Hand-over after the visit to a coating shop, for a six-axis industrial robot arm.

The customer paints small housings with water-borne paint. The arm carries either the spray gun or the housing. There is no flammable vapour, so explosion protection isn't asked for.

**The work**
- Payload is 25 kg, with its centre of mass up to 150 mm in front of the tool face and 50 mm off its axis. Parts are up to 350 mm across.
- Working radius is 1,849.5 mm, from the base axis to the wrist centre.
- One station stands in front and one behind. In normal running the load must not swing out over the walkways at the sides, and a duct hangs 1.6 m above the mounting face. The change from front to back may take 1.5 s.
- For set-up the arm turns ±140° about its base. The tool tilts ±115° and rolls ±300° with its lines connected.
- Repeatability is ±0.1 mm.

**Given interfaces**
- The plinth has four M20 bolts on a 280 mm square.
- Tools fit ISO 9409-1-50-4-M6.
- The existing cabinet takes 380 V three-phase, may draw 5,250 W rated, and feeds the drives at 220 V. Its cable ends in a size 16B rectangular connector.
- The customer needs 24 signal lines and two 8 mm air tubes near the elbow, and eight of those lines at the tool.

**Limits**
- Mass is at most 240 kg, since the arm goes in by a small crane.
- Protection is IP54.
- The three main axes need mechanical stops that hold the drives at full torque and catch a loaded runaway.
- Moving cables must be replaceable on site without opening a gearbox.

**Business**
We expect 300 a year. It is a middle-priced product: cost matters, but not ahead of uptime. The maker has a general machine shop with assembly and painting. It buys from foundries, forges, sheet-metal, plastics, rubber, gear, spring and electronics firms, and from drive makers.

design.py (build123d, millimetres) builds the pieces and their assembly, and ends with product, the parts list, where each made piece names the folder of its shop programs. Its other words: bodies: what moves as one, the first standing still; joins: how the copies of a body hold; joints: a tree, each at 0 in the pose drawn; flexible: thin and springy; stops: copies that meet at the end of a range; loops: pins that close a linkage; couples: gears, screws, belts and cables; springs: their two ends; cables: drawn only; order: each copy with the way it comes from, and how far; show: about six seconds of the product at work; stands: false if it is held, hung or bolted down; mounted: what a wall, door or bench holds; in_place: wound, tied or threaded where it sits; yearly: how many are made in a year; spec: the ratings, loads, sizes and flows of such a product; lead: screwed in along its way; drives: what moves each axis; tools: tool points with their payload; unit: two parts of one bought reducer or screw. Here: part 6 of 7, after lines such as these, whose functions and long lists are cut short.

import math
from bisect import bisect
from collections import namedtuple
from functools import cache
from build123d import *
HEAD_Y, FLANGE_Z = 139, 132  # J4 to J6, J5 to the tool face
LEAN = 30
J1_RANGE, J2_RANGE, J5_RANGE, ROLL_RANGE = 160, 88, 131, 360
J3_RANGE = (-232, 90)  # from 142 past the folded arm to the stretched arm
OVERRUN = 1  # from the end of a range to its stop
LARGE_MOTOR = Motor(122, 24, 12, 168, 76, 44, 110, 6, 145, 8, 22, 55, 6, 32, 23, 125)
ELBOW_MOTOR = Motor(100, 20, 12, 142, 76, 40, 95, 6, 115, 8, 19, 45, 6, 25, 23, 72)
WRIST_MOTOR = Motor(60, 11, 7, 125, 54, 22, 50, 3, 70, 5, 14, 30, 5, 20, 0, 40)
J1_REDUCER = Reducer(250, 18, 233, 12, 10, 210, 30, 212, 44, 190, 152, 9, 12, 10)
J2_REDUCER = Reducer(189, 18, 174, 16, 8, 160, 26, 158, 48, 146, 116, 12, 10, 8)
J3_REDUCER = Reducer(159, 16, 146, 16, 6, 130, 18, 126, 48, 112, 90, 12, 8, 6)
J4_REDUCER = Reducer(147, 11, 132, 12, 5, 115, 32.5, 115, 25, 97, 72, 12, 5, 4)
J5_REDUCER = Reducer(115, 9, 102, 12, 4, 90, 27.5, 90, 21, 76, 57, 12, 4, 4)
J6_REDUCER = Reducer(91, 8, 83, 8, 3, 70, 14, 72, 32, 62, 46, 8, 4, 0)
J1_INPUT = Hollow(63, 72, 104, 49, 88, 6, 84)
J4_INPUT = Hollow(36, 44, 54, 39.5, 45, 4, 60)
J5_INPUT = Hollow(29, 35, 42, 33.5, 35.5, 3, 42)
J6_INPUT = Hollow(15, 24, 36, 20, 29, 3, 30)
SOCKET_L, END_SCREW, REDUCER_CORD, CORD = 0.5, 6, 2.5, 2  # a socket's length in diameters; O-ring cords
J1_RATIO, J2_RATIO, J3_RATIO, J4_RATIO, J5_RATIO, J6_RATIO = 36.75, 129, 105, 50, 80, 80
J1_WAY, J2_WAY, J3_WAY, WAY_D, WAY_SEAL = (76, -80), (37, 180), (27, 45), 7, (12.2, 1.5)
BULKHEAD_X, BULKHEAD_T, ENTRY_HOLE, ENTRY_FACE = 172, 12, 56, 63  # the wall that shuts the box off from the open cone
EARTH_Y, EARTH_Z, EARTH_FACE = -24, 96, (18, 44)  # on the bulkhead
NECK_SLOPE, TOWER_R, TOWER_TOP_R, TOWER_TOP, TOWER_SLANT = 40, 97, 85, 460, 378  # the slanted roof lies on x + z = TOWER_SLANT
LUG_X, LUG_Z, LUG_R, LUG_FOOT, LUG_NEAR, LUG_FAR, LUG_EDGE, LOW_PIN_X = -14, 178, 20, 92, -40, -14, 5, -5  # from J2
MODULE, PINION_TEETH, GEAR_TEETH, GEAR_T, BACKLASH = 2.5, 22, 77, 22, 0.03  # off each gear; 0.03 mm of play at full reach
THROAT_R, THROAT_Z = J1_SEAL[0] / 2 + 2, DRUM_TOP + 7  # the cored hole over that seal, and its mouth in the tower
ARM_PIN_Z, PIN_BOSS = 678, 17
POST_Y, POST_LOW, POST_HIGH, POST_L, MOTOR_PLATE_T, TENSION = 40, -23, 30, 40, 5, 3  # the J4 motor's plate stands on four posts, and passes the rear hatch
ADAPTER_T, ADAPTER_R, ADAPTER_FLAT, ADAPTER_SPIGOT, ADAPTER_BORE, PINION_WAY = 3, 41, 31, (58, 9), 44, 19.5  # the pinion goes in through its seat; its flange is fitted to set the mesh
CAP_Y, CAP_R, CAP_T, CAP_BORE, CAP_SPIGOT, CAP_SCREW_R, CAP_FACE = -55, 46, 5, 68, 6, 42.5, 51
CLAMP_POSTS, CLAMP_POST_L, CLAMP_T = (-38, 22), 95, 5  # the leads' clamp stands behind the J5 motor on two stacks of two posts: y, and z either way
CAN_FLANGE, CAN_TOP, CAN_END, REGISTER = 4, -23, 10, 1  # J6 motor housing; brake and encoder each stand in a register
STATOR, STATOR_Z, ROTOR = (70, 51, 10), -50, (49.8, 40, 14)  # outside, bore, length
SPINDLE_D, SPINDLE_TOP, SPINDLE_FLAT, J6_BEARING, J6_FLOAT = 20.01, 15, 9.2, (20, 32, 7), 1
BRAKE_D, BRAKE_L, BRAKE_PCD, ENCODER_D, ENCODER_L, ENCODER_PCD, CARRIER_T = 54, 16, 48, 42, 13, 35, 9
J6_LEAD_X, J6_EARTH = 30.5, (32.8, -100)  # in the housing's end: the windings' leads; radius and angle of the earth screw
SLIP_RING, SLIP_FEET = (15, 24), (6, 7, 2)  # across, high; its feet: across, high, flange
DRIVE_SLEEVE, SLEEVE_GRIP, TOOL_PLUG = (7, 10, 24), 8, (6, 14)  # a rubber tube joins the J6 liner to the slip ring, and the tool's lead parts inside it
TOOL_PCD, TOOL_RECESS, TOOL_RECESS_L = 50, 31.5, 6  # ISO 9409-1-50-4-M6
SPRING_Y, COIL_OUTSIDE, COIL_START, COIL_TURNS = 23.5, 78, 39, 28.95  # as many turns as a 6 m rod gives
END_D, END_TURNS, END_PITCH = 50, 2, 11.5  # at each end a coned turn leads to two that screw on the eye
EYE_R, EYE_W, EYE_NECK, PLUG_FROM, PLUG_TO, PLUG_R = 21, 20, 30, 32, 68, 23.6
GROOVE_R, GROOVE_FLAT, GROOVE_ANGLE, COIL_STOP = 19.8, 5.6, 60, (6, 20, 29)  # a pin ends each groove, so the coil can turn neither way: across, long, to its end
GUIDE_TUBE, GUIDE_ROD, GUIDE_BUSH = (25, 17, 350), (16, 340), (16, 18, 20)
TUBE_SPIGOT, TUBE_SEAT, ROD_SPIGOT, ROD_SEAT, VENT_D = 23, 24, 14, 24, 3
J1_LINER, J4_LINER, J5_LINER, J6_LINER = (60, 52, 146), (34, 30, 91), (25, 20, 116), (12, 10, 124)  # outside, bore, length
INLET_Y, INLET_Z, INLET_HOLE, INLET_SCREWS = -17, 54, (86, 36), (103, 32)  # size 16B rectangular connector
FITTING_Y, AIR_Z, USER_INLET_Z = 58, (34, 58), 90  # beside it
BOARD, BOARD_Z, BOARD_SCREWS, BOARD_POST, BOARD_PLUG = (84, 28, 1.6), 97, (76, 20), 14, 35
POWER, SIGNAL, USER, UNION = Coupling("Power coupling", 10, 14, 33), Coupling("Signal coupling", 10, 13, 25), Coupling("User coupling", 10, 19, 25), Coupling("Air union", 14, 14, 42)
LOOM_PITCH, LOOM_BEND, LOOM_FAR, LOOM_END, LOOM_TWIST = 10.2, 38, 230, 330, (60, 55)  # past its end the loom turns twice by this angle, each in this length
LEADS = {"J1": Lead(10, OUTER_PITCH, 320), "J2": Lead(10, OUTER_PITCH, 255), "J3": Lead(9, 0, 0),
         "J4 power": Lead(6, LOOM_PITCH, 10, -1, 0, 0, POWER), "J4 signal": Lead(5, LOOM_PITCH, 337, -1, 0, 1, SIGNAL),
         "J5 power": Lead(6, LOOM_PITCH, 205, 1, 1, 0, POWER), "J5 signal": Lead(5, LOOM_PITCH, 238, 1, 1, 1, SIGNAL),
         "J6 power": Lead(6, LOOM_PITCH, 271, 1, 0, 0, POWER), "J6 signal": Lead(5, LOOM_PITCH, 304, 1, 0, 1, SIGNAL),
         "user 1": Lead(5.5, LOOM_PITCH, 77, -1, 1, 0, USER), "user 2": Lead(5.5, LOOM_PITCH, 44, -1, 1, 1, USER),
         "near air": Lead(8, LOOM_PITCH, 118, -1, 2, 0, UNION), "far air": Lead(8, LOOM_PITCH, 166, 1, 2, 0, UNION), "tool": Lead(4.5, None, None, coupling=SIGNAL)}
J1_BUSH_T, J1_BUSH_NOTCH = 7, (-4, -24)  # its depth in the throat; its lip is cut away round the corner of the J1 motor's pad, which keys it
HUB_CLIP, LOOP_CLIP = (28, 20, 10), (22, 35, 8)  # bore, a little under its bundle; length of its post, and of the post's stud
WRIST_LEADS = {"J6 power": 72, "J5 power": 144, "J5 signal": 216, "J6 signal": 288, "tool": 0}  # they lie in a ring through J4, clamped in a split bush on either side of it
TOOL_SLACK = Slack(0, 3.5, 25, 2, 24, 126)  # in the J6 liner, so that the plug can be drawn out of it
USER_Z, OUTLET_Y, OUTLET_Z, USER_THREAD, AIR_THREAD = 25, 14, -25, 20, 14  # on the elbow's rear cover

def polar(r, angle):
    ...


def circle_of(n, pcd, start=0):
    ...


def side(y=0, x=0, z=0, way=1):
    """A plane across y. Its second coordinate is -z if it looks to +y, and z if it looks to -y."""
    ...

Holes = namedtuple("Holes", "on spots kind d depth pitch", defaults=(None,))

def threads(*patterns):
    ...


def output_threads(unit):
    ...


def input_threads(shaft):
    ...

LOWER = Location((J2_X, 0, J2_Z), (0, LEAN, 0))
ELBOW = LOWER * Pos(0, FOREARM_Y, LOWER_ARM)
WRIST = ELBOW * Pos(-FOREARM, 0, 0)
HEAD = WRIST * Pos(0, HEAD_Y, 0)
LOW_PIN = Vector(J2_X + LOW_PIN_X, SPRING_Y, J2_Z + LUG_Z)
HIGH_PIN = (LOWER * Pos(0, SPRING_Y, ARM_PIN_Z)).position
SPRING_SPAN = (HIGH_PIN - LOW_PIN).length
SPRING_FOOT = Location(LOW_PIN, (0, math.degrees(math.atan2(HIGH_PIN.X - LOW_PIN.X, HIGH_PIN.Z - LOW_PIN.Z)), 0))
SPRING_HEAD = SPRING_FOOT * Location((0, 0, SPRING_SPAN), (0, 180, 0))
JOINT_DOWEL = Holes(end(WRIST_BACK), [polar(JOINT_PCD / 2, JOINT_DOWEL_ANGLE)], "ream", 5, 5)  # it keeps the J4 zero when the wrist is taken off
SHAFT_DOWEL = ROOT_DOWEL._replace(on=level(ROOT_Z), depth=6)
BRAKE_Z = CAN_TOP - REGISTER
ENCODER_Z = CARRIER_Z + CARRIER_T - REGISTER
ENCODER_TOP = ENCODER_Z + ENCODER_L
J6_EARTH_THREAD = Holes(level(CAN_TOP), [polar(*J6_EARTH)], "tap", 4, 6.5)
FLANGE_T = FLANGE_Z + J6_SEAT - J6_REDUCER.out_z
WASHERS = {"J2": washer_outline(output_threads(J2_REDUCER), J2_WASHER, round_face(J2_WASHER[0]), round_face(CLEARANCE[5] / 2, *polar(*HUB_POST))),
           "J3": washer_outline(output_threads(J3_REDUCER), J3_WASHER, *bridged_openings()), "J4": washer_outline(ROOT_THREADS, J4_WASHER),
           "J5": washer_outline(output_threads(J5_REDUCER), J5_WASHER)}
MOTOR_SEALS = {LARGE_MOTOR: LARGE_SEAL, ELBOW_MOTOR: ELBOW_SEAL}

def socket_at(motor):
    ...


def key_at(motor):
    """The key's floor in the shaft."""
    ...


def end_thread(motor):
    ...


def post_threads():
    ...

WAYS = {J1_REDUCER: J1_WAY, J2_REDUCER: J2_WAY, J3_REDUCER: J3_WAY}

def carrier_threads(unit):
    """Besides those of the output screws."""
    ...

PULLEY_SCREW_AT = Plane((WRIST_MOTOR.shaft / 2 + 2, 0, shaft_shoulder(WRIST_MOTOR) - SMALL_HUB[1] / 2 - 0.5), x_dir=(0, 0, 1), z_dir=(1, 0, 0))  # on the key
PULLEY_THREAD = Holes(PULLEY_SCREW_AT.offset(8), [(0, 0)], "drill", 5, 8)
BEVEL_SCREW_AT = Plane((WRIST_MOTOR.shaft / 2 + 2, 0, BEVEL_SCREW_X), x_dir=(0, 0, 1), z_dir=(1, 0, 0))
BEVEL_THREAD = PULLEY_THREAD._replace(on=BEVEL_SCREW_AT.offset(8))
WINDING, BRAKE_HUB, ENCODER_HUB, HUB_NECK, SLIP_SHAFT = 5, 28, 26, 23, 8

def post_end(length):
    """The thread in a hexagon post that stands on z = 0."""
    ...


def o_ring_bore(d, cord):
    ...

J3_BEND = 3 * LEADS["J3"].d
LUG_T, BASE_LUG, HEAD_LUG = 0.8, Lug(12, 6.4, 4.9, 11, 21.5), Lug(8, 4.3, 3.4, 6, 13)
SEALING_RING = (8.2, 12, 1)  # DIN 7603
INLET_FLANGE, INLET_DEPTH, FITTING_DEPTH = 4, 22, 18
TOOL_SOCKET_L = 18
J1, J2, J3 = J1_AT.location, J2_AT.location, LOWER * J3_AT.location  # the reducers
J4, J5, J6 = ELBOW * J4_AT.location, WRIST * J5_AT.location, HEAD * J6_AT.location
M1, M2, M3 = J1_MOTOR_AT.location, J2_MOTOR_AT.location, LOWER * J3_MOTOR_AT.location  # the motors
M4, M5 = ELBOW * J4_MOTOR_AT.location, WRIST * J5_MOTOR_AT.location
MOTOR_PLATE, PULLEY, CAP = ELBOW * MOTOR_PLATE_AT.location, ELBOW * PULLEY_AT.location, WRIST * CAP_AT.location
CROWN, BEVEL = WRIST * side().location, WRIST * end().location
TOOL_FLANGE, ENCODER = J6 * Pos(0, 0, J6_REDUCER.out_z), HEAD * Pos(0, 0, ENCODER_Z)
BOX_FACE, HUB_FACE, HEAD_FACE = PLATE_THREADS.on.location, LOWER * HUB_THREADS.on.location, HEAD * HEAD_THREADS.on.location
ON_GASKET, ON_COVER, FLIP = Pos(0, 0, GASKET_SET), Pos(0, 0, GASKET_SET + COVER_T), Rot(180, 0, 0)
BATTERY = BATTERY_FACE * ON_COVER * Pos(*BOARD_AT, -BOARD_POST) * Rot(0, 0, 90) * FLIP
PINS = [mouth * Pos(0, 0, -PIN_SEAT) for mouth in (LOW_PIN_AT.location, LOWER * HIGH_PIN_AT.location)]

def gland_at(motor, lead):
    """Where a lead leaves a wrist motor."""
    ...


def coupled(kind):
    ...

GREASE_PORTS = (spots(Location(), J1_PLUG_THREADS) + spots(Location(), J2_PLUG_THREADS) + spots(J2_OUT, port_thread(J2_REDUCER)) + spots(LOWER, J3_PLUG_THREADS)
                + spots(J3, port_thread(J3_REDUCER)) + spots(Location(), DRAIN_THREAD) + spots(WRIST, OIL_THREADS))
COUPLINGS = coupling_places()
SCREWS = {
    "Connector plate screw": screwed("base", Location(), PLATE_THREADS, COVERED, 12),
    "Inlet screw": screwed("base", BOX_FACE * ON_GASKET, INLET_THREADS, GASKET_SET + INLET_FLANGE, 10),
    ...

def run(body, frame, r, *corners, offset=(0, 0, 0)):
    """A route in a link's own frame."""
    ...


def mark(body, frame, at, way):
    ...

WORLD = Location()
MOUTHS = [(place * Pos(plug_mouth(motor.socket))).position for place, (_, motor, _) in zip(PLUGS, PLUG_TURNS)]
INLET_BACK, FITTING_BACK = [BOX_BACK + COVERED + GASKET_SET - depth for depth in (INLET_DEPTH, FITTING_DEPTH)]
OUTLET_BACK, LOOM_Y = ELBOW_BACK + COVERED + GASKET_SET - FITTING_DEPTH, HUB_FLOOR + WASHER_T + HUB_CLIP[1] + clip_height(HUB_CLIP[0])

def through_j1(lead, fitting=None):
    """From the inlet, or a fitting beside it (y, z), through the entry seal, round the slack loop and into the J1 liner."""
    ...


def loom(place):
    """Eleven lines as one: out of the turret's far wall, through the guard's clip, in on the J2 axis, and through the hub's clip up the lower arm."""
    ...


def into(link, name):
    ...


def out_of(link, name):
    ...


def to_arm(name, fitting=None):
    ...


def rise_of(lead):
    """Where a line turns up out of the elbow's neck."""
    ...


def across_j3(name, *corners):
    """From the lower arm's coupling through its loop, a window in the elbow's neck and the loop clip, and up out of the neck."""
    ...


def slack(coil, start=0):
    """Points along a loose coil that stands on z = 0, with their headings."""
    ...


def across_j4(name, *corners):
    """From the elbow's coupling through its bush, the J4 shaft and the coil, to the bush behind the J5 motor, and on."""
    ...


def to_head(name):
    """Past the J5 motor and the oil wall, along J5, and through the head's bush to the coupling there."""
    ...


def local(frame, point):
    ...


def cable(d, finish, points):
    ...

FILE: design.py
def harness():
    j1, j2, j3, roof = MOUTHS[0], MOUTHS[1], local(LOWER, MOUTHS[2]), TOWER_SLANT - 2 * 42
    lug, battery_y, slip_z = BULKHEAD_X + BASE_LUG.barrel / 2, INLET_Y - BOARD_PLUG, ENCODER_TOP + SLIP_RING[1] - 3
    earth_x, earth_y, earth_z = J6_EARTH_THREAD.spots[0][0] + HEAD_LUG.end, J6_EARTH_THREAD.spots[0][1], CAN_TOP + HEAD_LUG.barrel / 2
    servo, signal, air, earth = "black rubber", "grey plastic", "blue plastic", "green plastic"
    one, two, three = LEADS["J1"], LEADS["J2"], LEADS["J3"]
    (x1, y1), (x2, y2), bush = polar(one.r, one.place), polar(two.r, two.place), THROAT_Z - J1_BUSH_T
    power, sense, tool_end = [local(HEAD, out_of("head", name)[0][1]) for name in ("J6 power", "J6 signal", "tool")]

    def lead(name, points):
        return cable(LEADS[name].d, {POWER: servo, UNION: air}.get(LEADS[name].coupling, signal), points)

    def mouth(link, frame, name):
        return local(frame, COUPLINGS[link, name].position)

    def to_elbow(name):
        at, layer = mouth("elbow", ELBOW, name), LEADS[name].layer
        if name in WRIST_LEADS:
            return across_j3(name, (rise_of(LEADS[name]), at.Y, at.Z), at)
        return across_j3(name, (58 + 8 * layer, at.Y, -6 * layer), (58 + 8 * layer, at.Y, at.Z), at)

    def to_j5(name):
        at = mouth("forearm", WRIST, name)
        return across_j4(name, (208, at.Y, at.Z), at)

    def flying(link, motor, name):
        return out_of(link, name) + mark(link, gland_at(motor, LEADS[name]), (0, 0, 0), (0, 0, -1))

    def to_cover(name, x, y, z):
        return across_j3(name, (x, y, z), (OUTLET_BACK, y, z))

    j4, j5, j6 = [(f"{axis} power", f"{axis} signal") for axis in ("J4", "J5", "J6")]
    return [
        # J1 to J3
        cable(one.d, servo, through_j1(one) + run("turret", WORLD, 32, (x1, y1, bush), (x1, y1, roof + x1), (j1.X, j1.Y, roof + j1.X), j1)),
        cable(two.d, servo, through_j1(two) + run("turret", WORLD, 32, (x2, y2, bush), (x2, y2, 327), (-112, -30, 325), (j2.X, j2.Y, 340), j2)),
        cable(three.d, servo, through_j1(three) + loom(None) + mark("lower arm", LOWER, (0, LOOM_Y, LOOM_END + 2.5 * LOOM_TWIST[0]), (0, 0, 1))
              + run("lower arm", LOWER, J3_BEND, (0, j3.Y + J3_BEND + 1, 620), (0, j3.Y + J3_BEND + 1, j3.Z), j3)),
        # J4 to J6: each moving length has a coupling at either end, and is changed by itself
        *[lead(name, points) for name in j4 + j5 + j6 for points in (to_arm(name), to_elbow(name))],
        *[lead(name, flying("elbow", M4, name)) for name in j4],
        *[lead(name, points) for name in j5 for points in (to_j5(name), flying("forearm", M5, name))],
        *[lead(name, to_head(name)) for name in j6],
        # the user's lines and air to the elbow; the tool's lead on to the slip ring, and from there to the tool socket
        *[lead(name, points) for name, y in (("user 1", 3.2), ("user 2", -3.2)) for points in (to_arm(name, (FITTING_Y + y, USER_INLET_Z - y)), to_cover(name, 56 - y, y, USER_Z + 3))],
        *[lead(name, points) for name, z, y in (("near air", AIR_Z[1], OUTLET_Y), ("far air", AIR_Z[0], -OUTLET_Y)) for points in (to_arm(name, (FITTING_Y, z)), to_cover(name, 52, y, OUTLET_Z))],
        lead("tool", mark("elbow", ELBOW, (OUTLET_BACK, 0, USER_Z - 5), (-1, 0, 0)) + into("elbow", "tool")),
        lead("tool", to_head("tool")),
        cable(2, signal, run("head", HEAD, 6.2, tool_end, (0, tool_end.Y + 7, tool_end.Z), (0, tool_end.Y + 7, slip_z), (0, SLIP_RING[0] / 2, slip_z))),
        cable(2.4, signal, [p for at, way in slack(TOOL_SLACK)[0] for p in mark("flange", HEAD * Pos(0, 0, TOOL_RECESS_L + TOOL_SOCKET_L - FLANGE_Z), at, way)]
              + mark("flange", HEAD, (0, 0, SPINDLE_TOP - SLEEVE_GRIP - TOOL_PLUG[1]), (0, 0, 1))),
        # in the head: the windings' three leads and the earth wire from the power coupling; the brake's and the encoder's from the signal coupling
        *[cable(1.6, servo, run("head", HEAD, 7, power, (power.X, 35, power.Z), (power.X, 35, 8), (power.X, 0, 2), (J6_LEAD_X, 0, CAN_TOP), (J6_LEAD_X, 0, STATOR_Z + STATOR[2] + WINDING),
                                offset=(u, 0, v))) for u, v in circle_of(3, 2.2, 90)],
        cable(2, earth, run("head", HEAD, 6.2, power + Vector(3, 0, -3), (36, 34, power.Z - 3), (36, 34, 0), (38, -12, earth_z), (22, earth_y, earth_z), (earth_x, earth_y, earth_z))),
        *[cable(2.5, signal, run("head", HEAD, 7.7, sense + Vector(u, 0, 0), (sense.X + u, 28, sense.Z), (sense.X + u, 28, z), (*polar(d / 2, 140), z)))
          for u, d, z in ((1.5, ENCODER_D, ENCODER_Z + ENCODER_L / 2), (-1.5, BRAKE_D, BRAKE_Z + BRAKE_L / 2))],
        # in the box: the battery's lead, with slack to draw its board out, and the earth wire
        cable(3, signal, run("base", WORLD, 10, (BATTERY.position.X - 8, battery_y, BOARD_Z), (195, battery_y, BOARD_Z), (195, -40, INLET_Z + 12), (INLET_BACK, -40, INLET_Z + 12))),
        cable(3.5, earth, run("base", WORLD, 11, (lug, EARTH_Y + BASE_LUG.end, EARTH_Z), (lug, 14, EARTH_Z), (214, 14, EARTH_Z), (214, 22, INLET_Z + 8), (INLET_BACK, 22, INLET_Z + 8))),
    ]


# ================================================================ product
def copies(*names):
    return [f"{name}-{k + 1}" for name in names for k in range(len(SCREWS[name].places))]


COUPLING_COPIES = {key: f"{kind.name}-{k + 1}" for kind in (POWER, SIGNAL, USER, UNION) for k, key in enumerate(coupled(kind))}


def body(name, *own):
    couplings = [copy for (link, _), copy in COUPLING_COPIES.items() if link == name]
    return [n if n[-1].isdigit() else f"{n}-1" for n in own] + couplings + copies(*[n for n, row in SCREWS.items() if row.body == name])


def ports(*numbers):
    return [f"{name}-{k}" for k in numbers for name in ("Sealing ring", "Grease plug")]


def heading(frame, sign=1):
    return tuple(Plane(frame).z_dir * sign)


def hinge(name, on, moves, frame, *span):
    return {"name": name, "type": "hinge", "on": on, "moves": moves, "at": tuple(frame.position), "axis": heading(frame), **({"range": span} if span else {})}


def put(names, frame=None, travel=0, sign=1):
    """These copies come in along the frame's z."""
    names = [n if n[-1].isdigit() or n[0] == "@" else f"{n}-1" for n in names.split(", ")]
    return {"put": names, **({"from": heading(frame, sign), "travel": travel} if frame is not None else {})}


def drive_in(name):
    row = SCREWS[name]
    return {"put": copies(name), "from": heading(row.places[0]), "travel": row.length + 5}


def close_ports(*numbers):
    return [put(name, GREASE_PORTS[k - 1], 12) for k in numbers for name in ports(k)]


def group(name, *steps):
    return {"group": name, "steps": list(steps)}


def moves(frame, *steps):
    return [tuple((frame * Pos(step)).position - frame.position) for step in steps]


def mate(link, name, frame, *steps):
    """A coupling is mated outside its hatch, and tucked in on its slack."""
    return {"put": [COUPLING_COPIES[link, name]], "path": moves(frame, *steps)}


def made(folder, material, finish):
    return {"folder": folder, "material": material, "finish": finish}


def bought(name, material, finish, grams, *tapped, male=()):
    listed = threads(*tapped) + [{**t, "male": True} for t in threads(*male)]
    return {"bought": name, "material": material, "finish": finish, "grams": grams, **({"threads": listed} if listed else {})}


def diamond_pin(d):
    return bought(f"diamond locating pin {d} x {2 * d}, hardened and ground, shank r6, head g6", "alloy steel", "steel", round(0.01 * d ** 3, 1))


def stud(d, pitch, top, length, on=Plane.XY):
    return Holes(on.offset(top), [(0, 0)], "tap", d, length, pitch)


def servo_pieces(prefix, name, motor, grams):
    socket = stud(motor.socket, 1, SOCKET_L * motor.socket, SOCKET_L * motor.socket - 2, socket_at(motor))
    return {f"{prefix} motor": bought(name, "aluminium and steel", "black paint", 0.75 * grams, male=[socket] * bool(motor.socket)),
            **({f"{prefix} shaft seal": bought(name, "rubber FKM", "black rubber", 6)} if motor in MOTOR_SEALS else {}),
            f"{prefix} rotor": bought(name, "steel", "ground steel", 0.25 * grams, *[end_thread(motor)] * (motor != WRIST_MOTOR)),
            f"{prefix} key": bought(f"parallel key DIN6885 A {motor.key} x {motor.key} x {motor.key_l}, steel C45", "steel C45", "steel", round(0.0075 * motor.key ** 2 * motor.key_l, 1))}


def reducer_pieces(axis, name, unit, parts, grams, shaft=None, finish="steel"):
    case, output, inner = (f"{axis} {part}" for part in parts)
    pieces = {case: bought(name, "alloy steel", finish, grams[0], *[post_threads()] * (unit == J4_REDUCER)),
              output: bought(name, "alloy steel", "ground steel", grams[1], output_threads(unit), *carrier_threads(unit)),
              inner: bought(name, "alloy steel", "ground steel", grams[2], *([input_threads(shaft)] if shaft else []))}
    dowel = {"bought": f"ISO2338 {unit.dowel}x{2 * unit.dowel}"} if unit in WAYS else diamond_pin(unit.dowel)
    return pieces | ({f"{axis} dowel": dowel} if unit.dowel else {})


def o_ring(d, cord):
    return {"bought": f"ORING {o_ring_bore(d, cord)}x{cord}"}


def post(length, stud_length):
    return bought(f"male-female hexagon standoff M5 x {length} + {stud_length}, 8 across flats, steel", "steel", "zinc steel", round(0.43 * length), post_end(length), male=[stud(5, 0.8, 0, stud_length)])


def p_clip(clip, grams):
    return bought(f"P-clip {clip[0]} mm, band 15 wide, rubber-lined steel, M5", "zinc steel", "zinc steel", grams)


def plug_thread(d):
    return stud(d, 1, SOCKET_L * d, SOCKET_L * d - 2)


# The aluminium castings are heat treated to T6 before machining, a step that their routes leave out
WHITE, BLACK, IRON, ALLOY, BAR, SHEET, NBR = "white paint", "black paint", "ductile iron", "aluminium A356", "aluminium 6061-T6", "aluminium 5052-H32", "rubber NBR"
CASE_STEEL, C45, MILD, SHAFTING = "case-hardening steel 16MnCr5", "steel C45", "mild steel S235", "hardened shaft steel"
STAINLESS, ACETAL, RUBBER, WEAR_PLATE, TOUGH_STEEL = "stainless steel 304", "acetal (POM)", "black rubber", "wear steel 450 HB", "alloy steel 42CrMo4"
DUCTILE_STEEL, NYLON, J4_BALL_BEARING = "structural steel S355", "PA6", "deep groove ball bearing 6012-2RS, 60 x 95 x 18, 23 kN static"
CYCLOIDAL, SOLO, WAVE = ("case", "carrier", "input"), ("case", "carrier", "input gear"), ("case", "output", "input")
J1_BALL_BEARING, FRAMELESS = "thin section ball bearing 6814, 70 x 90 x 10", "frameless torque motor 70 x 10, bore 40, 0.75 N m, 250 W, thermal protector"
RING_BRAKE, RING_ENCODER = "spring-applied ring brake 24 V 8 W, 1.2 N m, bore 20 with flat", "absolute ring encoder 5 V, 19 bit, multi-turn, bore 20 with flat"
BEVEL_PAIR, CAPSULE = "spiral bevel gear pair, module 1.5, 36 and 36 teeth, hardened and ground", "capsule slip ring with flange, 8 circuits, 30 V 2 A, 300 rpm"
SPUR_RATIO = GEAR_TEETH / PINION_TEETH
TOOL_POINT = tuple((TOOL_FLANGE * Pos(0, 0, FLANGE_T)).position)
SPRING_SHORTEST = ARM_PIN_Z - math.hypot(LOW_PIN_X, LUG_Z)
SPRING_LONGEST = math.hypot(ARM_PIN_Z * math.sin(math.radians(J2_RANGE)) - LOW_PIN_X, ARM_PIN_Z * math.cos(math.radians(J2_RANGE)) - LUG_Z)

product = {
    "name": "Six-axis industrial robot arm, 25 kg",
    "yearly": 300,
    "pieces": {
        "Base": made("base", IRON, WHITE),
        "Turret": made("turret", IRON, WHITE),
        "Lower arm": made("lower_arm", ALLOY, WHITE),
        "Elbow housing": made("elbow_housing", ALLOY, WHITE),
        "Forearm": made("forearm", ALLOY, WHITE),
        "Wrist housing": made("wrist_housing", ALLOY, WHITE),
        "Wrist head": made("wrist_head", ALLOY, WHITE),
        "Wrist cover": made("wrist_cover", BAR, WHITE),
        "Connector plate": made("connector_plate", SHEET, WHITE),
        "Base floor": made("base_floor", SHEET, "aluminium"),
        "Battery cover": made("battery_cover", SHEET, WHITE),
        "Hub cover": made("hub_cover", SHEET, WHITE),
        "Arm cover": made("arm_cover", SHEET, WHITE),
        "Elbow side cover": made("elbow_side_cover", SHEET, WHITE),
        "Elbow rear cover": made("elbow_rear_cover", SHEET, WHITE),
        "Head cover": made("head_cover", SHEET, WHITE),
        "Connector gasket": made("connector_gasket", NBR, RUBBER),
        "Battery gasket": made("battery_gasket", NBR, RUBBER),
        "Hub gasket": made("hub_gasket", NBR, RUBBER),
        "Arm gasket": made("arm_gasket", NBR, RUBBER),
        "Elbow side gasket": made("elbow_side_gasket", NBR, RUBBER),
        "Elbow rear gasket": made("elbow_rear_gasket", NBR, RUBBER),
        "Head gasket": made("head_gasket", NBR, RUBBER),
        "J3 felt": made("j3_felt", "felt", "white felt"),
        "Hose bracket": made("hose_bracket", STAINLESS, "stainless steel"),
        "J1 pinion": made("j1_pinion", CASE_STEEL, "steel"),
        "Centre gear": made("centre_gear", CASE_STEEL, "steel"),
        "J1 liner": made("j1_liner", C45, "blackened steel"),
        "J4 liner": made("j4_liner", ACETAL, "white plastic"),
        "J5 liner": made("j5_liner", C45, "blackened steel"),
        "J6 liner": made("j6_liner", STAINLESS, "stainless steel"),
        "J4 pulley": made("j4_pulley", BAR, "aluminium"),
        "J4 motor plate": made("j4_motor_plate", BAR, "aluminium"),
        "J4 shaft": made("j4_shaft", C45, "steel"),
        "J4 bearing housing": made("j4_bearing_housing", BAR, "aluminium"),
        "Clamp plate": made("clamp_plate", BAR, "aluminium"),
        "J5 motor adapter": made("j5_motor_adapter", BAR, "aluminium"),
        **{f"{axis} washer ring": made(f"{axis.lower()}_washer_ring", WEAR_PLATE, "blackened steel") for axis in WASHERS},
        "Buffer": made("buffer", SHEET, WHITE),
        "Stop sleeve": made("stop_sleeve", TOUGH_STEEL, "blackened steel"),
        "J2 stop pin": made("j2_stop_pin", DUCTILE_STEEL, "blackened steel"),
        "J3 stop pin": made("j3_stop_pin", DUCTILE_STEEL, "blackened steel"),
        "Loom guard": made("loom_guard", STAINLESS, "stainless steel"),
        "Loop tray": made("loop_tray", NYLON, "white plastic"),
        "J6 motor housing": made("j6_motor_housing", BAR, WHITE),
        "J6 rotor shaft": made("j6_rotor_shaft", C45, "steel"),
        "J6 encoder plate": made("j6_encoder_plate", BAR, "aluminium"),
        "Tool flange": made("tool_flange", C45, "blackened steel"),
        "Spring": made("spring", "spring steel", BLACK),
        "Lower eye": made("lower_eye", C45, "blackened steel"),
        "Upper eye": made("upper_eye", C45, "blackened steel"),
        "Spring pin": made("spring_pin", C45, "steel"),
        "Guide tube": made("guide_tube", MILD, "blackened steel"),
        "Guide rod": made("guide_rod", SHAFTING, "ground steel"),
        "Battery board": made("battery_board", "FR4", "green"),

        **servo_pieces("Large", "AC servo motor 1.8 kW, 3000 rpm (6000 at most), 5.7 N m, 220 V 9.5 A, 24 V brake of 10 N m, shaft seal, absolute encoder, thermal protector", LARGE_MOTOR, 8600),
        **servo_pieces("J3", "AC servo motor 1.5 kW, 3000 rpm (6000 at most), 4.8 N m, 220 V 8 A, 24 V brake of 10 N m, shaft seal, absolute encoder, thermal protector", ELBOW_MOTOR, 6200),
        **servo_pieces("Wrist", "AC servo motor 600 W, 3000 rpm (6500 at most), 1.9 N m, 220 V 4 A, 24 V brake of 2 N m, shaft seal, absolute encoder, thermal protector, flying leads", WRIST_MOTOR, 1900),
        **reducer_pieces("J1", "hollow cycloidal reducer, size 100C, 36.75 to 1, 980 N m, with main bearings", J1_REDUCER, CYCLOIDAL, (7500, 10500, 1500), J1_INPUT),
        **reducer_pieces("J2", "cycloidal reducer, size 80N, 129 to 1, 784 N m, with main bearings", J2_REDUCER, SOLO, (3300, 5500, 500)),
        **reducer_pieces("J3", "cycloidal reducer, size 42N, 105 to 1, 412 N m, with main bearings", J3_REDUCER, SOLO, (2400, 3500, 400)),
        **reducer_pieces("J4", "hollow strain wave reducer, high-torque size 32, 50 to 1, 99 N m, with crossed roller bearing, rear cover tapped to order", J4_REDUCER, WAVE, (1700, 1100, 400), J4_INPUT),
        **reducer_pieces("J5", "hollow strain wave reducer, high-torque size 25, 80 to 1, 82 N m, for oil, with crossed roller bearing", J5_REDUCER, WAVE, (1050, 700, 250), J5_INPUT),
        **reducer_pieces("J6", "hollow strain wave reducer, high-torque size 20, 80 to 1, 44 N m, with crossed roller bearing", J6_REDUCER, WAVE, (450, 420, 130), J6_INPUT, WHITE),
        "J6 stator": bought(FRAMELESS, "laminated steel and copper", "copper", 200),
        "J6 rotor": bought(FRAMELESS, "steel ring with neodymium magnets", "nickel", 72),
        "J6 brake": bought(RING_BRAKE, "steel and copper", "zinc steel", 170),
        "J6 brake hub": bought(RING_BRAKE, "steel", "steel", 30),
        "J6 encoder": bought(RING_ENCODER, "aluminium", "black plastic", 25),
        "J6 encoder hub": bought(RING_ENCODER, "steel", "steel", 15),
        "Slip ring": bought(CAPSULE, "plastic and gold contacts", "black plastic", 7),
        "Slip ring rotor": bought(CAPSULE, "plastic and gold contacts", "black plastic", 3),
        "J1 bearing outer ring": bought(J1_BALL_BEARING, "bearing steel", "ground steel", 90),
        "J1 bearing inner ring": bought(J1_BALL_BEARING, "bearing steel", "ground steel", 50),
        "J4 bearing outer ring": bought(J4_BALL_BEARING, "bearing steel", "ground steel", 280),
        "J4 bearing inner ring": bought(J4_BALL_BEARING, "bearing steel", "ground steel", 150),
        "J6 bearing outer ring": {"bought": "BEARING 6804"},
        "J6 bearing inner ring": {"bought": "BEARING 6804"},
        "Bevel gear": bought(BEVEL_PAIR, "alloy steel", "steel", 70),
        "Bevel pinion": bought(BEVEL_PAIR, "alloy steel", "steel", 215, BEVEL_THREAD._replace(depth=8)),
        "Motor pulley": bought("timing pulley HTD 5M, 30 teeth, 9 mm belt, bore 14, keyway", "aluminium 6061", "aluminium", 70, PULLEY_THREAD),
        "Belt": {**bought("timing belt round-tooth 5 mm, 9 wide, endless, 340 long, 68 teeth", "rubber", RUBBER, 10), "flexible": True},
        "Eye bush": bought("wrapped composite bush 20 x 23 x 20", "mild steel strip with sintered bronze and PTFE lining", "tin-plated steel", 15),
        "Guide bush": bought("wrapped composite bush 16 x 18 x 20", "mild steel strip with sintered bronze and PTFE lining", "tin-plated steel", 8),
        "Circlip": {**bought("shaft circlip DIN 471 20 x 1.2, groove 19 x 1.3", "spring steel", "blackened spring steel", 1.3), "flexible": True},
        "End washer": bought("shaft end washer DIN6340 type, 6.6 x 28 x 3", "steel", "blackened steel", 14),
        "Set screw": {"bought": "ISO4026 M5x6"},
        "Motor post": post(POST_L, 8),
        "Hub post": post(*HUB_CLIP[1:]),
        "Loop post": post(*LOOP_CLIP[1:]),
        "Clamp post": post(CLAMP_POST_L, 8),
        "Board post": {"bought": f"STANDOFF M3x{BOARD_POST}"},
        "Hub clip": p_clip(HUB_CLIP, 20),
        "Loop clip": p_clip(LOOP_CLIP, 17),
        "Clamp bush": bought("split strain-relief bush for a 30 mm hole and a 5 mm wall, five leads, nbr", "rubber", RUBBER, 7),
        "J1 bush": bought("split strain-relief plug for a 64 mm hole, thirteen leads, punched and trimmed on fitting, nbr", "rubber", RUBBER, 29),
        "Head bush": bought("split strain-relief plug for a 30 mm hole, three leads, nbr", "rubber", RUBBER, 11),
        "Drive sleeve": bought("silicone tube 7 x 10, 24 long", "silicone", "white plastic", 1.2),
        "Keeper": bought("large washer ISO7093 6.4 x 18 x 1.6, steel", "steel", "zinc steel", 2.8),
        "Shaft dowel": diamond_pin(SHAFT_DOWEL.d),
        "Cable tie": {**bought("cable tie 4.8 x 200, nylon, 220 N", "nylon", "black plastic", 0.8), "flexible": True},
        "Coil stop": {"bought": f"ISO2338 {COIL_STOP[0]}x{COIL_STOP[1]}"},
        "Wrist dowel": diamond_pin(JOINT_DOWEL.d),
        "J1 seal": bought("rotary shaft seal 60 x 80 x 8, type A, nbr", "rubber", RUBBER, 35),
        "J5 seal": bought("rotary shaft seal 25 x 32 x 6, type A, nbr", "rubber", RUBBER, 3),
        "J2 end cap": bought("sealing end cover VK 40 x 7, nbr", "rubber", RUBBER, 9),
        "J3 end cap": bought("sealing end cover VK 35 x 7, nbr", "rubber", RUBBER, 7),
        "J1 O-ring": o_ring(J1_REDUCER.body, REDUCER_CORD),
        "J2 O-ring": o_ring(J2_REDUCER.body, REDUCER_CORD),
        "J3 O-ring": o_ring(J3_REDUCER.body, REDUCER_CORD),
        "Liner O-ring": o_ring(J1_LINER[0], CORD),
        "Large motor O-ring": o_ring(LARGE_MOTOR.pilot, CORD),
        "J3 motor O-ring": o_ring(ELBOW_MOTOR.pilot, CORD),
        "Wrist O-ring": o_ring(CAP_BORE, CORD),
        "J5 O-ring": o_ring(J5_REDUCER.body, REDUCER_CORD),
        "Adapter O-ring": o_ring(ADAPTER_SPIGOT[0], CORD),
        "J5 motor O-ring": o_ring(WRIST_MOTOR.pilot + 1.6 * CORD, CORD),
        "Drain O-ring": o_ring(WAY_SEAL[0] - 1, CORD),
        "Hub plug": bought("blind rubber grommet for a 14 mm hole, 4 mm panel", "rubber", RUBBER, 2),
        "Turret grommet": bought("rubber grommet, open, for a 44 mm hole, bore 36, 13 mm panel", "rubber", RUBBER, 14),
        "Entry seal": bought("multi-cable seal, blind, for a 56 mm hole and a 12 mm wall, slit and punched on fitting, nbr", "rubber", RUBBER, 32),
        "Hub seal": bought("multi-cable seal, blind, for a 44 mm hole and a 4 mm wall, slit and punched on fitting, nbr", "rubber", RUBBER, 11),
        "Lead seal": bought("split cable seal for a 30 mm slot and a 9 mm cable, white, trimmed on fitting, epdm", "rubber", "white plastic", 35),
        "Sealing ring": bought("flat sealing ring DIN 7603 8 x 12 x 1, copper, for M8", "copper, annealed", "copper", 0.5),
        "Grease plug": bought("screw plug DIN908 M8x1, steel, hexagon socket 4", "mild steel S235", "zinc steel", 5, male=[stud(8, 1, -SEALING_RING[2], 8 - SEALING_RING[2])]),
        "Eye bolt": bought("eye bolt DIN580 M16, 700 kg, steel C15E, zinc-plated", "forged steel C15E", "zinc steel", 273, male=[stud(16, 2, 0, 27)]),
        "Inlet": bought("rectangular bulkhead connector, size 16B, modular: 9 contacts of 690 V 40 A, 9 of 500 V 16 A, 36 of 50 V 4 A, earth", "die-cast aluminium", "grey paint", 290),
        "Inlet gasket": bought("flange gasket for a size 16B bulkhead housing, nbr", "rubber", RUBBER, 3),
        "Air seal": bought("flat rubber washer 14 x 18 x 1.5, nbr", "rubber", RUBBER, 0.2),
        "User seal": bought("flat rubber washer 20 x 24 x 1.5, nbr", "rubber", RUBBER, 0.3),
        "Air fitting": bought("push-in bulkhead union M14x1, 8 mm tube, 10 bar", "brass", "nickel", 28, male=[stud(AIR_THREAD, 1, 0, FITTING_DEPTH)]),
        "User socket": bought("circular panel socket M20x1, 24 pins, 60 V 2 A", "brass", "nickel", 45, male=[stud(USER_THREAD, 1, 0, FITTING_DEPTH)]),
        "Earth lug": bought("tubular cable lug, bare, for M6 and 2.5 mm2", "copper, tinned", "tin", 2.2),
        "J6 earth lug": bought("tubular cable lug, bare, for M4 and 1 mm2", "copper, tinned", "tin", 0.7),
        "Power coupling": bought("inline crimp plug and socket, 4 poles at 4.2 pitch, keyed and latched, 600 V 9 A", "nylon", "white plastic", 6),
        "Signal coupling": bought("inline crimp plug and socket, 8 poles at 3 pitch, keyed and latched, 250 V 5 A", "nylon", "black plastic", 4),
        "User coupling": bought("inline crimp plug and socket, 12 poles at 3 pitch, keyed and latched, 250 V 5 A", "nylon", "black plastic", 6),
        "Air union": bought("push-in straight union, 8 mm tube, 10 bar", "acetal", "black plastic", 7),
        "Tool plug": bought("inline micro plug and socket, 6 across, 8 pins, keyed, 30 V 1.5 A", "nylon", "black plastic", 1),
        "Motor plug": bought("angled hybrid motor plug M23, keyed, 630 V 30 A", "zinc", BLACK, 110, plug_thread(LARGE_MOTOR.socket)),
        "Tool socket": bought("circular connector M8 A, 8 pins, bonded insert, 30 V, 1.5 A", "brass", "nickel", 8),
        **{name: {"bought": f"ISO4762 M{row.d}x{row.length}"} for name, row in SCREWS.items()},
    },
    "bodies": {
        "base": body("base", "Base", "Base floor", "J1 carrier", "J1 liner", "Liner O-ring", "Drain O-ring", *ports(6)),

        "turret": body("turret", "Turret", "J1 case", "J1 O-ring", "J1 bearing outer ring", "J1 seal", "J1 bush", "Large motor-1", "Large motor-2", "Large motor O-ring-1", "Large motor O-ring-2",
                       "Motor plug-1", "Motor plug-2", *ports(1, 2), "Eye bolt", "Buffer", "Stop sleeve", "J2 stop pin", "Keeper-1", "Turret grommet", "Loom guard", "Hub clip-2",
                       "J2 case", "J2 O-ring", "Spring pin-1", "Large shaft seal-1", "Large shaft seal-2"),
        "J1 input": body("J1 input", "J1 input", "Centre gear", "J1 bearing inner ring"),
        "J1 rotor": body("J1 rotor", "Large rotor-1", "Large key-1", "J1 pinion", "End washer"),
        "J2 rotor": body("J2 rotor", "Large rotor-2", "Large key-2", "J2 input gear"),
        "lower arm": body("lower arm", "Lower arm", "J2 carrier", "J2 end cap", "J2 dowel", "J2 washer ring", "Hub gasket", "Hub cover", "Hub seal", "Hub plug", "Hub post", "Hub clip-1",
                          "Hose bracket", "J3 case", "J3 O-ring", "J3 motor", "J3 motor O-ring", "Motor plug-3", "Lead seal", "J3 felt", *ports(3, 4), "J3 stop pin", "Keeper-2", "Loop tray-1",
                          "Cable tie-1", "Cable tie-2", "Spring pin-2", "J3 shaft seal", "Arm gasket", "Arm cover"),
        "spring foot": body("spring foot", "Lower eye", "Eye bush-1", "Coil stop-1", "Guide tube", "Guide bush", "Spring"),
        "spring head": body("spring head", "Upper eye", "Eye bush-2", "Coil stop-2", "Guide rod"),
        "J3 rotor": body("J3 rotor", "J3 rotor", "J3 key", "J3 input gear"),
        "elbow": body("elbow", "Elbow housing", "J3 carrier", "J3 end cap", "J3 dowel", "Elbow side gasket", "Elbow side cover", "Loop tray-2", "Clamp bush-1", "Elbow rear gasket", "Elbow rear cover",
                      "User socket-2", "Air fitting-3", "Air fitting-4", "J4 case", *[f"Motor post-{k}" for k in (1, 2, 3, 4)], "J4 motor plate", "Wrist motor-1", "Belt",
                      "User seal-2", "Air seal-3", "Air seal-4", "J4 bearing housing", "J4 bearing outer ring", "J3 washer ring", "Loop post", "Loop clip", *ports(5)),
        "J4 input": body("J4 input", "J4 input", "J4 pulley"),
        "J4 rotor": body("J4 rotor", "Wrist rotor-1", "Wrist key-1", "Motor pulley", "Set screw-1"),
        "forearm": body("forearm", "Forearm", "J4 output", "J4 dowel", "J4 liner", "Wrist housing", "Wrist cover", "Wrist O-ring", "J5 case", "Wrist motor-2",
                        "J4 shaft", "J4 bearing inner ring", "Shaft dowel", *[f"Clamp post-{k}" for k in (1, 2, 3, 4)], "Clamp plate", "Clamp bush-2",
                        "J4 washer ring", "Wrist dowel", "J5 motor adapter", "Adapter O-ring", "J5 motor O-ring", "J5 O-ring", "J5 seal", *ports(7, 8)),
        "J5 input": body("J5 input", "J5 input", "Bevel gear"),
        "J5 rotor": body("J5 rotor", "Wrist rotor-2", "Wrist key-2", "Bevel pinion", "Set screw-2"),
        "head": body("head", "Wrist head", "J5 output", "J5 dowel", "J5 liner", "Head gasket", "Head cover", "J6 motor housing", "J6 stator", "J6 bearing outer ring", "J6 brake", "J6 encoder plate",
                     "J6 encoder", "Head bush", "J6 case", "J5 washer ring", "Slip ring", "J6 earth lug"),
        "J6 rotor": body("J6 rotor", "J6 input", "J6 rotor shaft", "J6 rotor", "J6 bearing inner ring", "J6 brake hub", "J6 encoder hub", "Circlip"),
        "flange": body("flange", "J6 output", "Tool flange", "J6 liner", "Tool socket", "Drive sleeve", "Tool plug", "Slip ring rotor"),
    },
    # Glue in a round seat is retaining compound. The bolted metal faces from J4 to the tool flange are closed with flange sealant, which isn't drawn
    "joins": [
        *[[f"Board post-{k}", "Battery cover-1", "press"] for k in (1, 2, 3, 4)],  # self-clinching
        ["J3 felt-1", "Lower arm-1", "glue"], ["Lead seal-1", "Lower arm-1", "press"], ["Entry seal-1", "Base-1", "press"], ["Hub seal-1", "Hub cover-1", "press"], ["Hub plug-1", "Hub cover-1", "press"],
        ["Loop tray-1", "J3 case-1", "glue"], ["Loop tray-2", "Elbow housing-1", "glue"], ["Cable tie-1", "Loop tray-1", "tie"], ["Cable tie-2", "Loop tray-1", "tie"], ["Stop sleeve-1", "Turret-1", "glue"],
        ["Wrist dowel-1", "Wrist housing-1", "press"], ["J5 seal-1", "Wrist housing-1", "press"], ["J5 liner-1", "J5 output-1", "glue"],
        *[[f"{axis} dowel-1", f"{axis} carrier-1", "press"] for axis in ("J1", "J2", "J3")], ["J4 dowel-1", "J4 shaft-1", "press"], ["J5 dowel-1", "Wrist head-1", "press"],
        ["J1 bearing inner ring-1", "Centre gear-1", "press"], ["J1 seal-1", "Turret-1", "press"],
        ["J2 end cap-1", "J2 carrier-1", "press"], ["J3 end cap-1", "J3 carrier-1", "press"],
        ["Circlip-1", "J6 rotor shaft-1", "snap"], ["J4 bearing inner ring-1", "J4 shaft-1", "press"], ["Shaft dowel-1", "J4 shaft-1", "press"],
        ["J1 bush-1", "Turret-1", "press"], ["Clamp bush-1", "J4 motor plate-1", "press"], ["Clamp bush-2", "Clamp plate-1", "press"], ["Head bush-1", "Wrist head-1", "press"],
        ["Drive sleeve-1", "J6 liner-1", "press"], ["Drive sleeve-1", "Slip ring rotor-1", "press"],
        ["Coil stop-1", "Lower eye-1", "press"], ["Coil stop-2", "Upper eye-1", "press"],
        ["Eye bush-1", "Lower eye-1", "press"], ["Eye bush-2", "Upper eye-1", "press"],
        ["Guide tube-1", "Lower eye-1", "glue"], ["Guide bush-1", "Guide tube-1", "press"], ["Guide rod-1", "Upper eye-1", "glue"],
        ["J6 stator-1", "J6 motor housing-1", "glue"], ["J6 rotor-1", "J6 rotor shaft-1", "glue"], ["J6 bearing inner ring-1", "J6 rotor shaft-1", "press"],
        ["J6 encoder hub-1", "J6 rotor shaft-1", "glue"],  # so that it can't rock on its flat
        ["J6 liner-1", "Tool flange-1", "glue"], ["Tool socket-1", "J6 liner-1", "glue"],
    ],
    "joints": [
        hinge("J1", "base", "turret", J1 * FLIP, -J1_RANGE, J1_RANGE),
        hinge("J2", "turret", "lower arm", J2, -J2_RANGE - LEAN, J2_RANGE - LEAN),
        hinge("J3", "lower arm", "elbow", J3, *J3_RANGE),
        hinge("J4", "elbow", "forearm", J4, -ROLL_RANGE, ROLL_RANGE),
        hinge("J5", "forearm", "head", J5, 90 - J5_RANGE, 90 + J5_RANGE),  # about the straight wrist
        hinge("J6", "head", "flange", J6, -ROLL_RANGE, ROLL_RANGE),
        hinge("J1 input", "turret", "J1 input", J1 * FLIP),
        hinge("J1 rotor", "turret", "J1 rotor", M1),
        hinge("J2 rotor", "turret", "J2 rotor", M2),
        hinge("J3 rotor", "lower arm", "J3 rotor", M3),
        hinge("J4 input", "elbow", "J4 input", PULLEY),
        hinge("J4 rotor", "elbow", "J4 rotor", M4),
        hinge("J5 input", "forearm", "J5 input", J5),
        hinge("J5 rotor", "forearm", "J5 rotor", M5),
        hinge("J6 rotor", "head", "J6 rotor", J6),
        hinge("spring swing", "turret", "spring foot", SPRING_FOOT * side().location),
        {**hinge("spring stretch", "spring foot", "spring head", SPRING_FOOT * Pos(0, 0, PLUG_TO - TUBE_SEAT + GUIDE_TUBE[2] - GUIDE_BUSH[2] / 2),
                 SPRING_SHORTEST - SPRING_SPAN - 1, SPRING_LONGEST - SPRING_SPAN + 1), "type": "slide"},
    ],
    "stops": [
        *[{"joint": "J1", "at": s * (J1_RANGE + OVERRUN), "between": ["Buffer-1", "Base-1"]} for s in (-1, 1)],
        *[{"joint": "J2", "at": s * (J2_RANGE + OVERRUN) - LEAN, "between": ["Lower arm-1", "J2 stop pin-1"]} for s in (-1, 1)],
        *[{"joint": "J3", "at": angle + s * OVERRUN, "between": ["Elbow housing-1", "J3 stop pin-1"]} for s, angle in zip((-1, 1), J3_RANGE)],
    ],
    "loops": [{"between": ["spring head", "lower arm"], "at": tuple(HIGH_PIN), "axis": (0, 1, 0)}],
    "couples": [
        {"follows": "J1 input", "drive": "J1", "ratio": J1_RATIO, "between": ["J1 input-1", "J1 carrier-1"], "unit": True},
        {"follows": "J1 rotor", "drive": "J1 input", "ratio": -SPUR_RATIO, "between": ["J1 pinion-1", "Centre gear-1"]},
        {"follows": "J2 rotor", "drive": "J2", "ratio": -J2_RATIO, "between": ["J2 input gear-1", "J2 carrier-1"], "unit": True},
        {"follows": "J3 rotor", "drive": "J3", "ratio": -J3_RATIO, "between": ["J3 input gear-1", "J3 carrier-1"], "unit": True},
        {"follows": "J4 input", "drive": "J4", "ratio": J4_RATIO, "between": ["J4 input-1", "J4 output-1"], "unit": True},
        {"follows": "J4 rotor", "drive": "J4 input", "between": ["Motor pulley-1", "J4 pulley-1"], "belt": "Belt-1"},
        {"follows": "J5 input", "drive": "J5", "ratio": -J5_RATIO, "between": ["J5 input-1", "J5 output-1"], "unit": True},
        {"follows": "J5 rotor", "drive": "J5 input", "ratio": -1, "between": ["Bevel pinion-1", "Bevel gear-1"]},
        {"follows": "J6 rotor", "drive": "J6", "ratio": -J6_RATIO, "between": ["J6 input-1", "J6 output-1"], "unit": True},
    ],
    "springs": [{"copy": "Spring-1", "from": ["spring foot", tuple((SPRING_FOOT * Pos(0, 0, COIL_START)).position)], "to": ["spring head", tuple((SPRING_HEAD * Pos(0, 0, COIL_START)).position)]}],
    # Rated and peak: the motor's torque, and three times it, through the gearing at 80% (strain wave 75%), or the reducer's own limits where they are less (J3's peak, J4 to J6).
    # A stop on J3's brake bends J4 with 870 N m. With the second bearing, about 300 of them reach the reducer's crossed roller, which allows 580.
    # J1's drive is set to give 700 N m at most, which spares the castings; its stop holds the full peak.
    "drives": [
        {"joint": "J1", "by": ["Large motor-1", "Large rotor-1"], "rated": 586, "peak": 1760, "speed": 233, "brake": True},
        {"joint": "J2", "by": ["Large motor-2", "Large rotor-2"], "rated": 586, "peak": 1760, "speed": 235, "brake": True},
        {"joint": "J3", "by": ["J3 motor-1", "J3 rotor-1"], "rated": 403, "peak": 1000, "speed": 285, "brake": True},
        {"joint": "J4", "by": ["Wrist motor-1", "Wrist rotor-1"], "rated": 99, "peak": 281, "speed": 487, "brake": True},
        {"joint": "J5", "by": ["Wrist motor-2", "Wrist rotor-2"], "rated": 82, "peak": 178, "speed": 487, "brake": True},
        {"joint": "J6", "by": ["J6 stator-1", "J6 rotor-1"], "rated": 44, "peak": 96, "speed": 487, "brake": True},
    ],
    "tools": [{"on": "Tool flange-1", "at": TOOL_POINT, "payload_kg": 25}],
    # The cabinet takes 380 V three-phase, 8.1 A. It holds the six drives, the 24 V supply and the two-channel stop circuit, which cuts the drives' torque and drops the brakes.
    # Rail            source                         feeds
    # 220 V phases    drives 1 to 6                  J1, J2 9.5 A (28.5 peak) and J3 8 A (20) on the 40 A contacts; J4 4 A (10), J5 4 A (6.3) and J6 1.8 A (5.4) on the 16 A ones
    # 24 V, 4 A       brake outputs of the drives    the six spring brakes
    # 5 V, 1 A        encoder ports of the drives    the six absolute encoders, which also report their windings' thermal protectors
    # 3.6 V, 0.2 mA   cell on the battery board      the encoders' battery inputs, on a pair of its own in each cable; it never meets the 5 V. The cell is changed with the cabinet on
    # 24 V, 2 A       user I/O of the cabinet        24 lines from the socket on the base to that on the elbow, 8 of them on through the slip ring to the tool socket
    # earth           cabinet, by the inlet's frame  the base and the J6 motor housing, with head and flange, by their own screws; each other link by the earth core of the motor that is bolted to it
    # J1 to J3 have one hybrid lead each, on an M23 plug. J4 to J6 have two, which share no connector: 4 cores for phases and earth, and 8 for brake (2), encoder (4) and battery (2).
    # The user's lines run in two leads of 12 cores. All leads and air tubes are robot grade, rated for rolling and for twisting by 360 degrees a metre; the cabinet's breaker and the drives' current limits protect them.
    "cables": harness(),
    "order": [
        put("Base"), put("Entry seal", BOX_FACE, 30), put("Earth lug", BOX_FACE, 10), drive_in("Earth screw"),
        group("J1 drive", put("J1 case, J1 carrier, J1 input"), put("J1 O-ring", J1, 40, -1), put("Centre gear", J1, 10, -1), drive_in("J1 gear screw"), put("J1 dowel", J1, 15),
              put("J1 bearing outer ring, J1 bearing inner ring", J1, 15, -1)),
        group("J1 liner", put("J1 liner"), put("Liner O-ring", J1, 160, -1)),
        group("turret", put("Turret"), put("J1 seal", J1, 110), put("@J1 drive", J1, 100), drive_in("J1 case screw"), put("@J1 liner", J1, 160), drive_in("Liner screw"),
              put("Stop sleeve", J1, 55), put("Buffer", J1, 20), drive_in("Buffer screw"), put("J2 stop pin", J2, 105), put("Keeper-1", J2, 60), drive_in("J2 keeper screw")),
        put("Drain O-ring", WORLD, 50), put("@turret", WORLD, 60), drive_in("J1 output screw"),
        group("J1 motor", put("Large motor-1, Large rotor-1, Large shaft seal-1"), put("Large motor O-ring-1", M1, 60, -1), put("Large key-1", M1 * key_at(LARGE_MOTOR).location, 10), put("J1 pinion", M1, 55, -1),
              put("End washer", M1, 25, -1), drive_in("J1 end screw")),
        put("@J1 motor", M1, 200), drive_in("J1 motor screw"),

        group("J2 drive", put("J2 case, J2 carrier, J2 input gear"), put("J2 O-ring", J2, 50, -1), put("J2 dowel", J2, 15)),
        put("@J2 drive", J2, 100), drive_in("J2 case screw"),
        group("J2 motor", put("Large motor-2, Large rotor-2, Large shaft seal-2"), put("Large motor O-ring-2", M2, 60, -1), put("Large key-2", M2 * key_at(LARGE_MOTOR).location, 10)),
        put("@J2 motor", M2, 120), drive_in("J2 motor screw"), drive_in("J2 end screw"), put("J2 end cap", J2, 15),
        group("spring head", put("Upper eye"), put("Eye bush-2", J2, 35), put("Coil stop-2", J2, 20), put("Guide rod", SPRING_HEAD, 30)),
        group("balancer", put("Lower eye"), put("Eye bush-1", J2, 35), put("Coil stop-1", J2, 20), put("Guide tube", SPRING_FOOT, 30), put("Guide bush", SPRING_FOOT, 25),
              {**put("Spring", SPRING_FOOT, 400), "lead": END_PITCH, "at": tuple(LOW_PIN)}, {**put("@spring head", SPRING_FOOT, 400), "lead": END_PITCH, "at": tuple(LOW_PIN)}),
        put("@balancer", J2, 80), put("Spring pin-1", PINS[0], 60), drive_in("Low pin screw"),
        put("Lower arm", J2, 60), put("J2 washer ring", J2, 110), drive_in("J2 output screw"), *close_ports(3),

        group("J3 drive", put("J3 case, J3 carrier, J3 input gear"), put("J3 O-ring", J3, 50, -1), put("J3 dowel", J3, 15)),
        put("@J3 drive", J3, 140), drive_in("J3 case screw"),
        group("J3 motor", put("J3 motor, J3 rotor, J3 shaft seal"), put("J3 motor O-ring", M3, 50, -1), put("J3 key", M3 * key_at(ELBOW_MOTOR).location, 10)),
        put("@J3 motor", M3, 100), drive_in("J3 motor screw"), drive_in("J3 end screw"), put("J3 end cap", J3, 15),
        # The loops are greased, laid in their tray and tied on the bench, and their ends are led through the elbow's windows before it is bolted on
        group("loops", put("Loop tray-1"), {"put": ["Cable tie-1", "Cable tie-2"], "in_place": "tied"}), put("@loops", J3, 80),
        put("J3 stop pin", J3, 90), put("Keeper-2", J3, 40), drive_in("J3 keeper screw"), put("J3 felt", J3, 20),
        group("elbow", put("Elbow housing"), put("Loop tray-2", J3, 95, -1)), put("@elbow", J3, 65), put("J3 washer ring", J3, 230), drive_in("J3 output screw"), *close_ports(5),

        group("J4 shaft", put("J4 shaft"), put("J4 dowel", J4, 10, -1), put("Shaft dowel", J4, 10)),
        group("J4 drive", put("J4 case, J4 output, J4 input"), put("J4 pulley", PULLEY, 10), drive_in("J4 pulley screw"), put("Motor post-1, Motor post-2, Motor post-3, Motor post-4", PULLEY, 15),
              put("J4 liner", J4, 100), put("@J4 shaft", J4, 20), drive_in("J4 output screw")),
        put("@J4 drive", J4, 90), put("J4 bearing housing", J4, 120), drive_in("J4 case screw"), put("J4 bearing outer ring, J4 bearing inner ring", J4, 35),
        put("Forearm", J4, 130), put("J4 washer ring", J4, 450), drive_in("Forearm screw"),
        group("J4 motor", put("J4 motor plate"), put("Wrist motor-1, Wrist rotor-1", M4, 40), drive_in("J4 motor screw"), put("Wrist key-1", M4 * key_at(WRIST_MOTOR).location, 10),
              put("Motor pulley", M4, 30, -1), put("Set screw-1", M4 * PULLEY_SCREW_AT.location, 12), put("Clamp bush-1", M4, 15)),
        {"put": ["@J4 motor"], "path": moves(ELBOW, (36, 0, 0), (0, 0, -11), (200, 0, 0))},
        {"put": ["Belt-1"], "in_place": "wound"}, drive_in("J4 plate screw"),  # the endless belt is slipped over the pulleys with the plate slid back, and then tensioned

        group("J5 drive", put("J5 case, J5 output, J5 input"), put("Bevel gear", J5, 10, -1), drive_in("J5 gear screw"), put("J5 liner", J5, 120), put("J5 O-ring", J5, 95, -1)),
        group("head", put("Wrist head"), put("J5 dowel", J5, 30, -1)),
        group("J5 adapter", put("J5 motor adapter"), put("Adapter O-ring", M5, 10, -1), put("J5 motor O-ring", M5, 10)),
        group("J5 motor", put("Wrist motor-2, Wrist rotor-2"), put("Wrist key-2", M5 * key_at(WRIST_MOTOR).location, 10), put("@J5 adapter", M5, 35, -1), put("Bevel pinion", M5, 30, -1),
              put("Set screw-2", BEVEL * BEVEL_SCREW_AT.location, 12)),
        group("J6 rotor", put("J6 case, J6 output, J6 input"), put("J6 rotor shaft", HEAD, 10), drive_in("J6 shaft screw"), put("J6 rotor", HEAD, 70)),
        group("J6 stator", put("J6 motor housing"), put("J6 stator", J6, 60)),
        group("flange", put("Tool flange"), put("J6 liner", J6, 25, -1), put("Tool socket", J6, 25)),
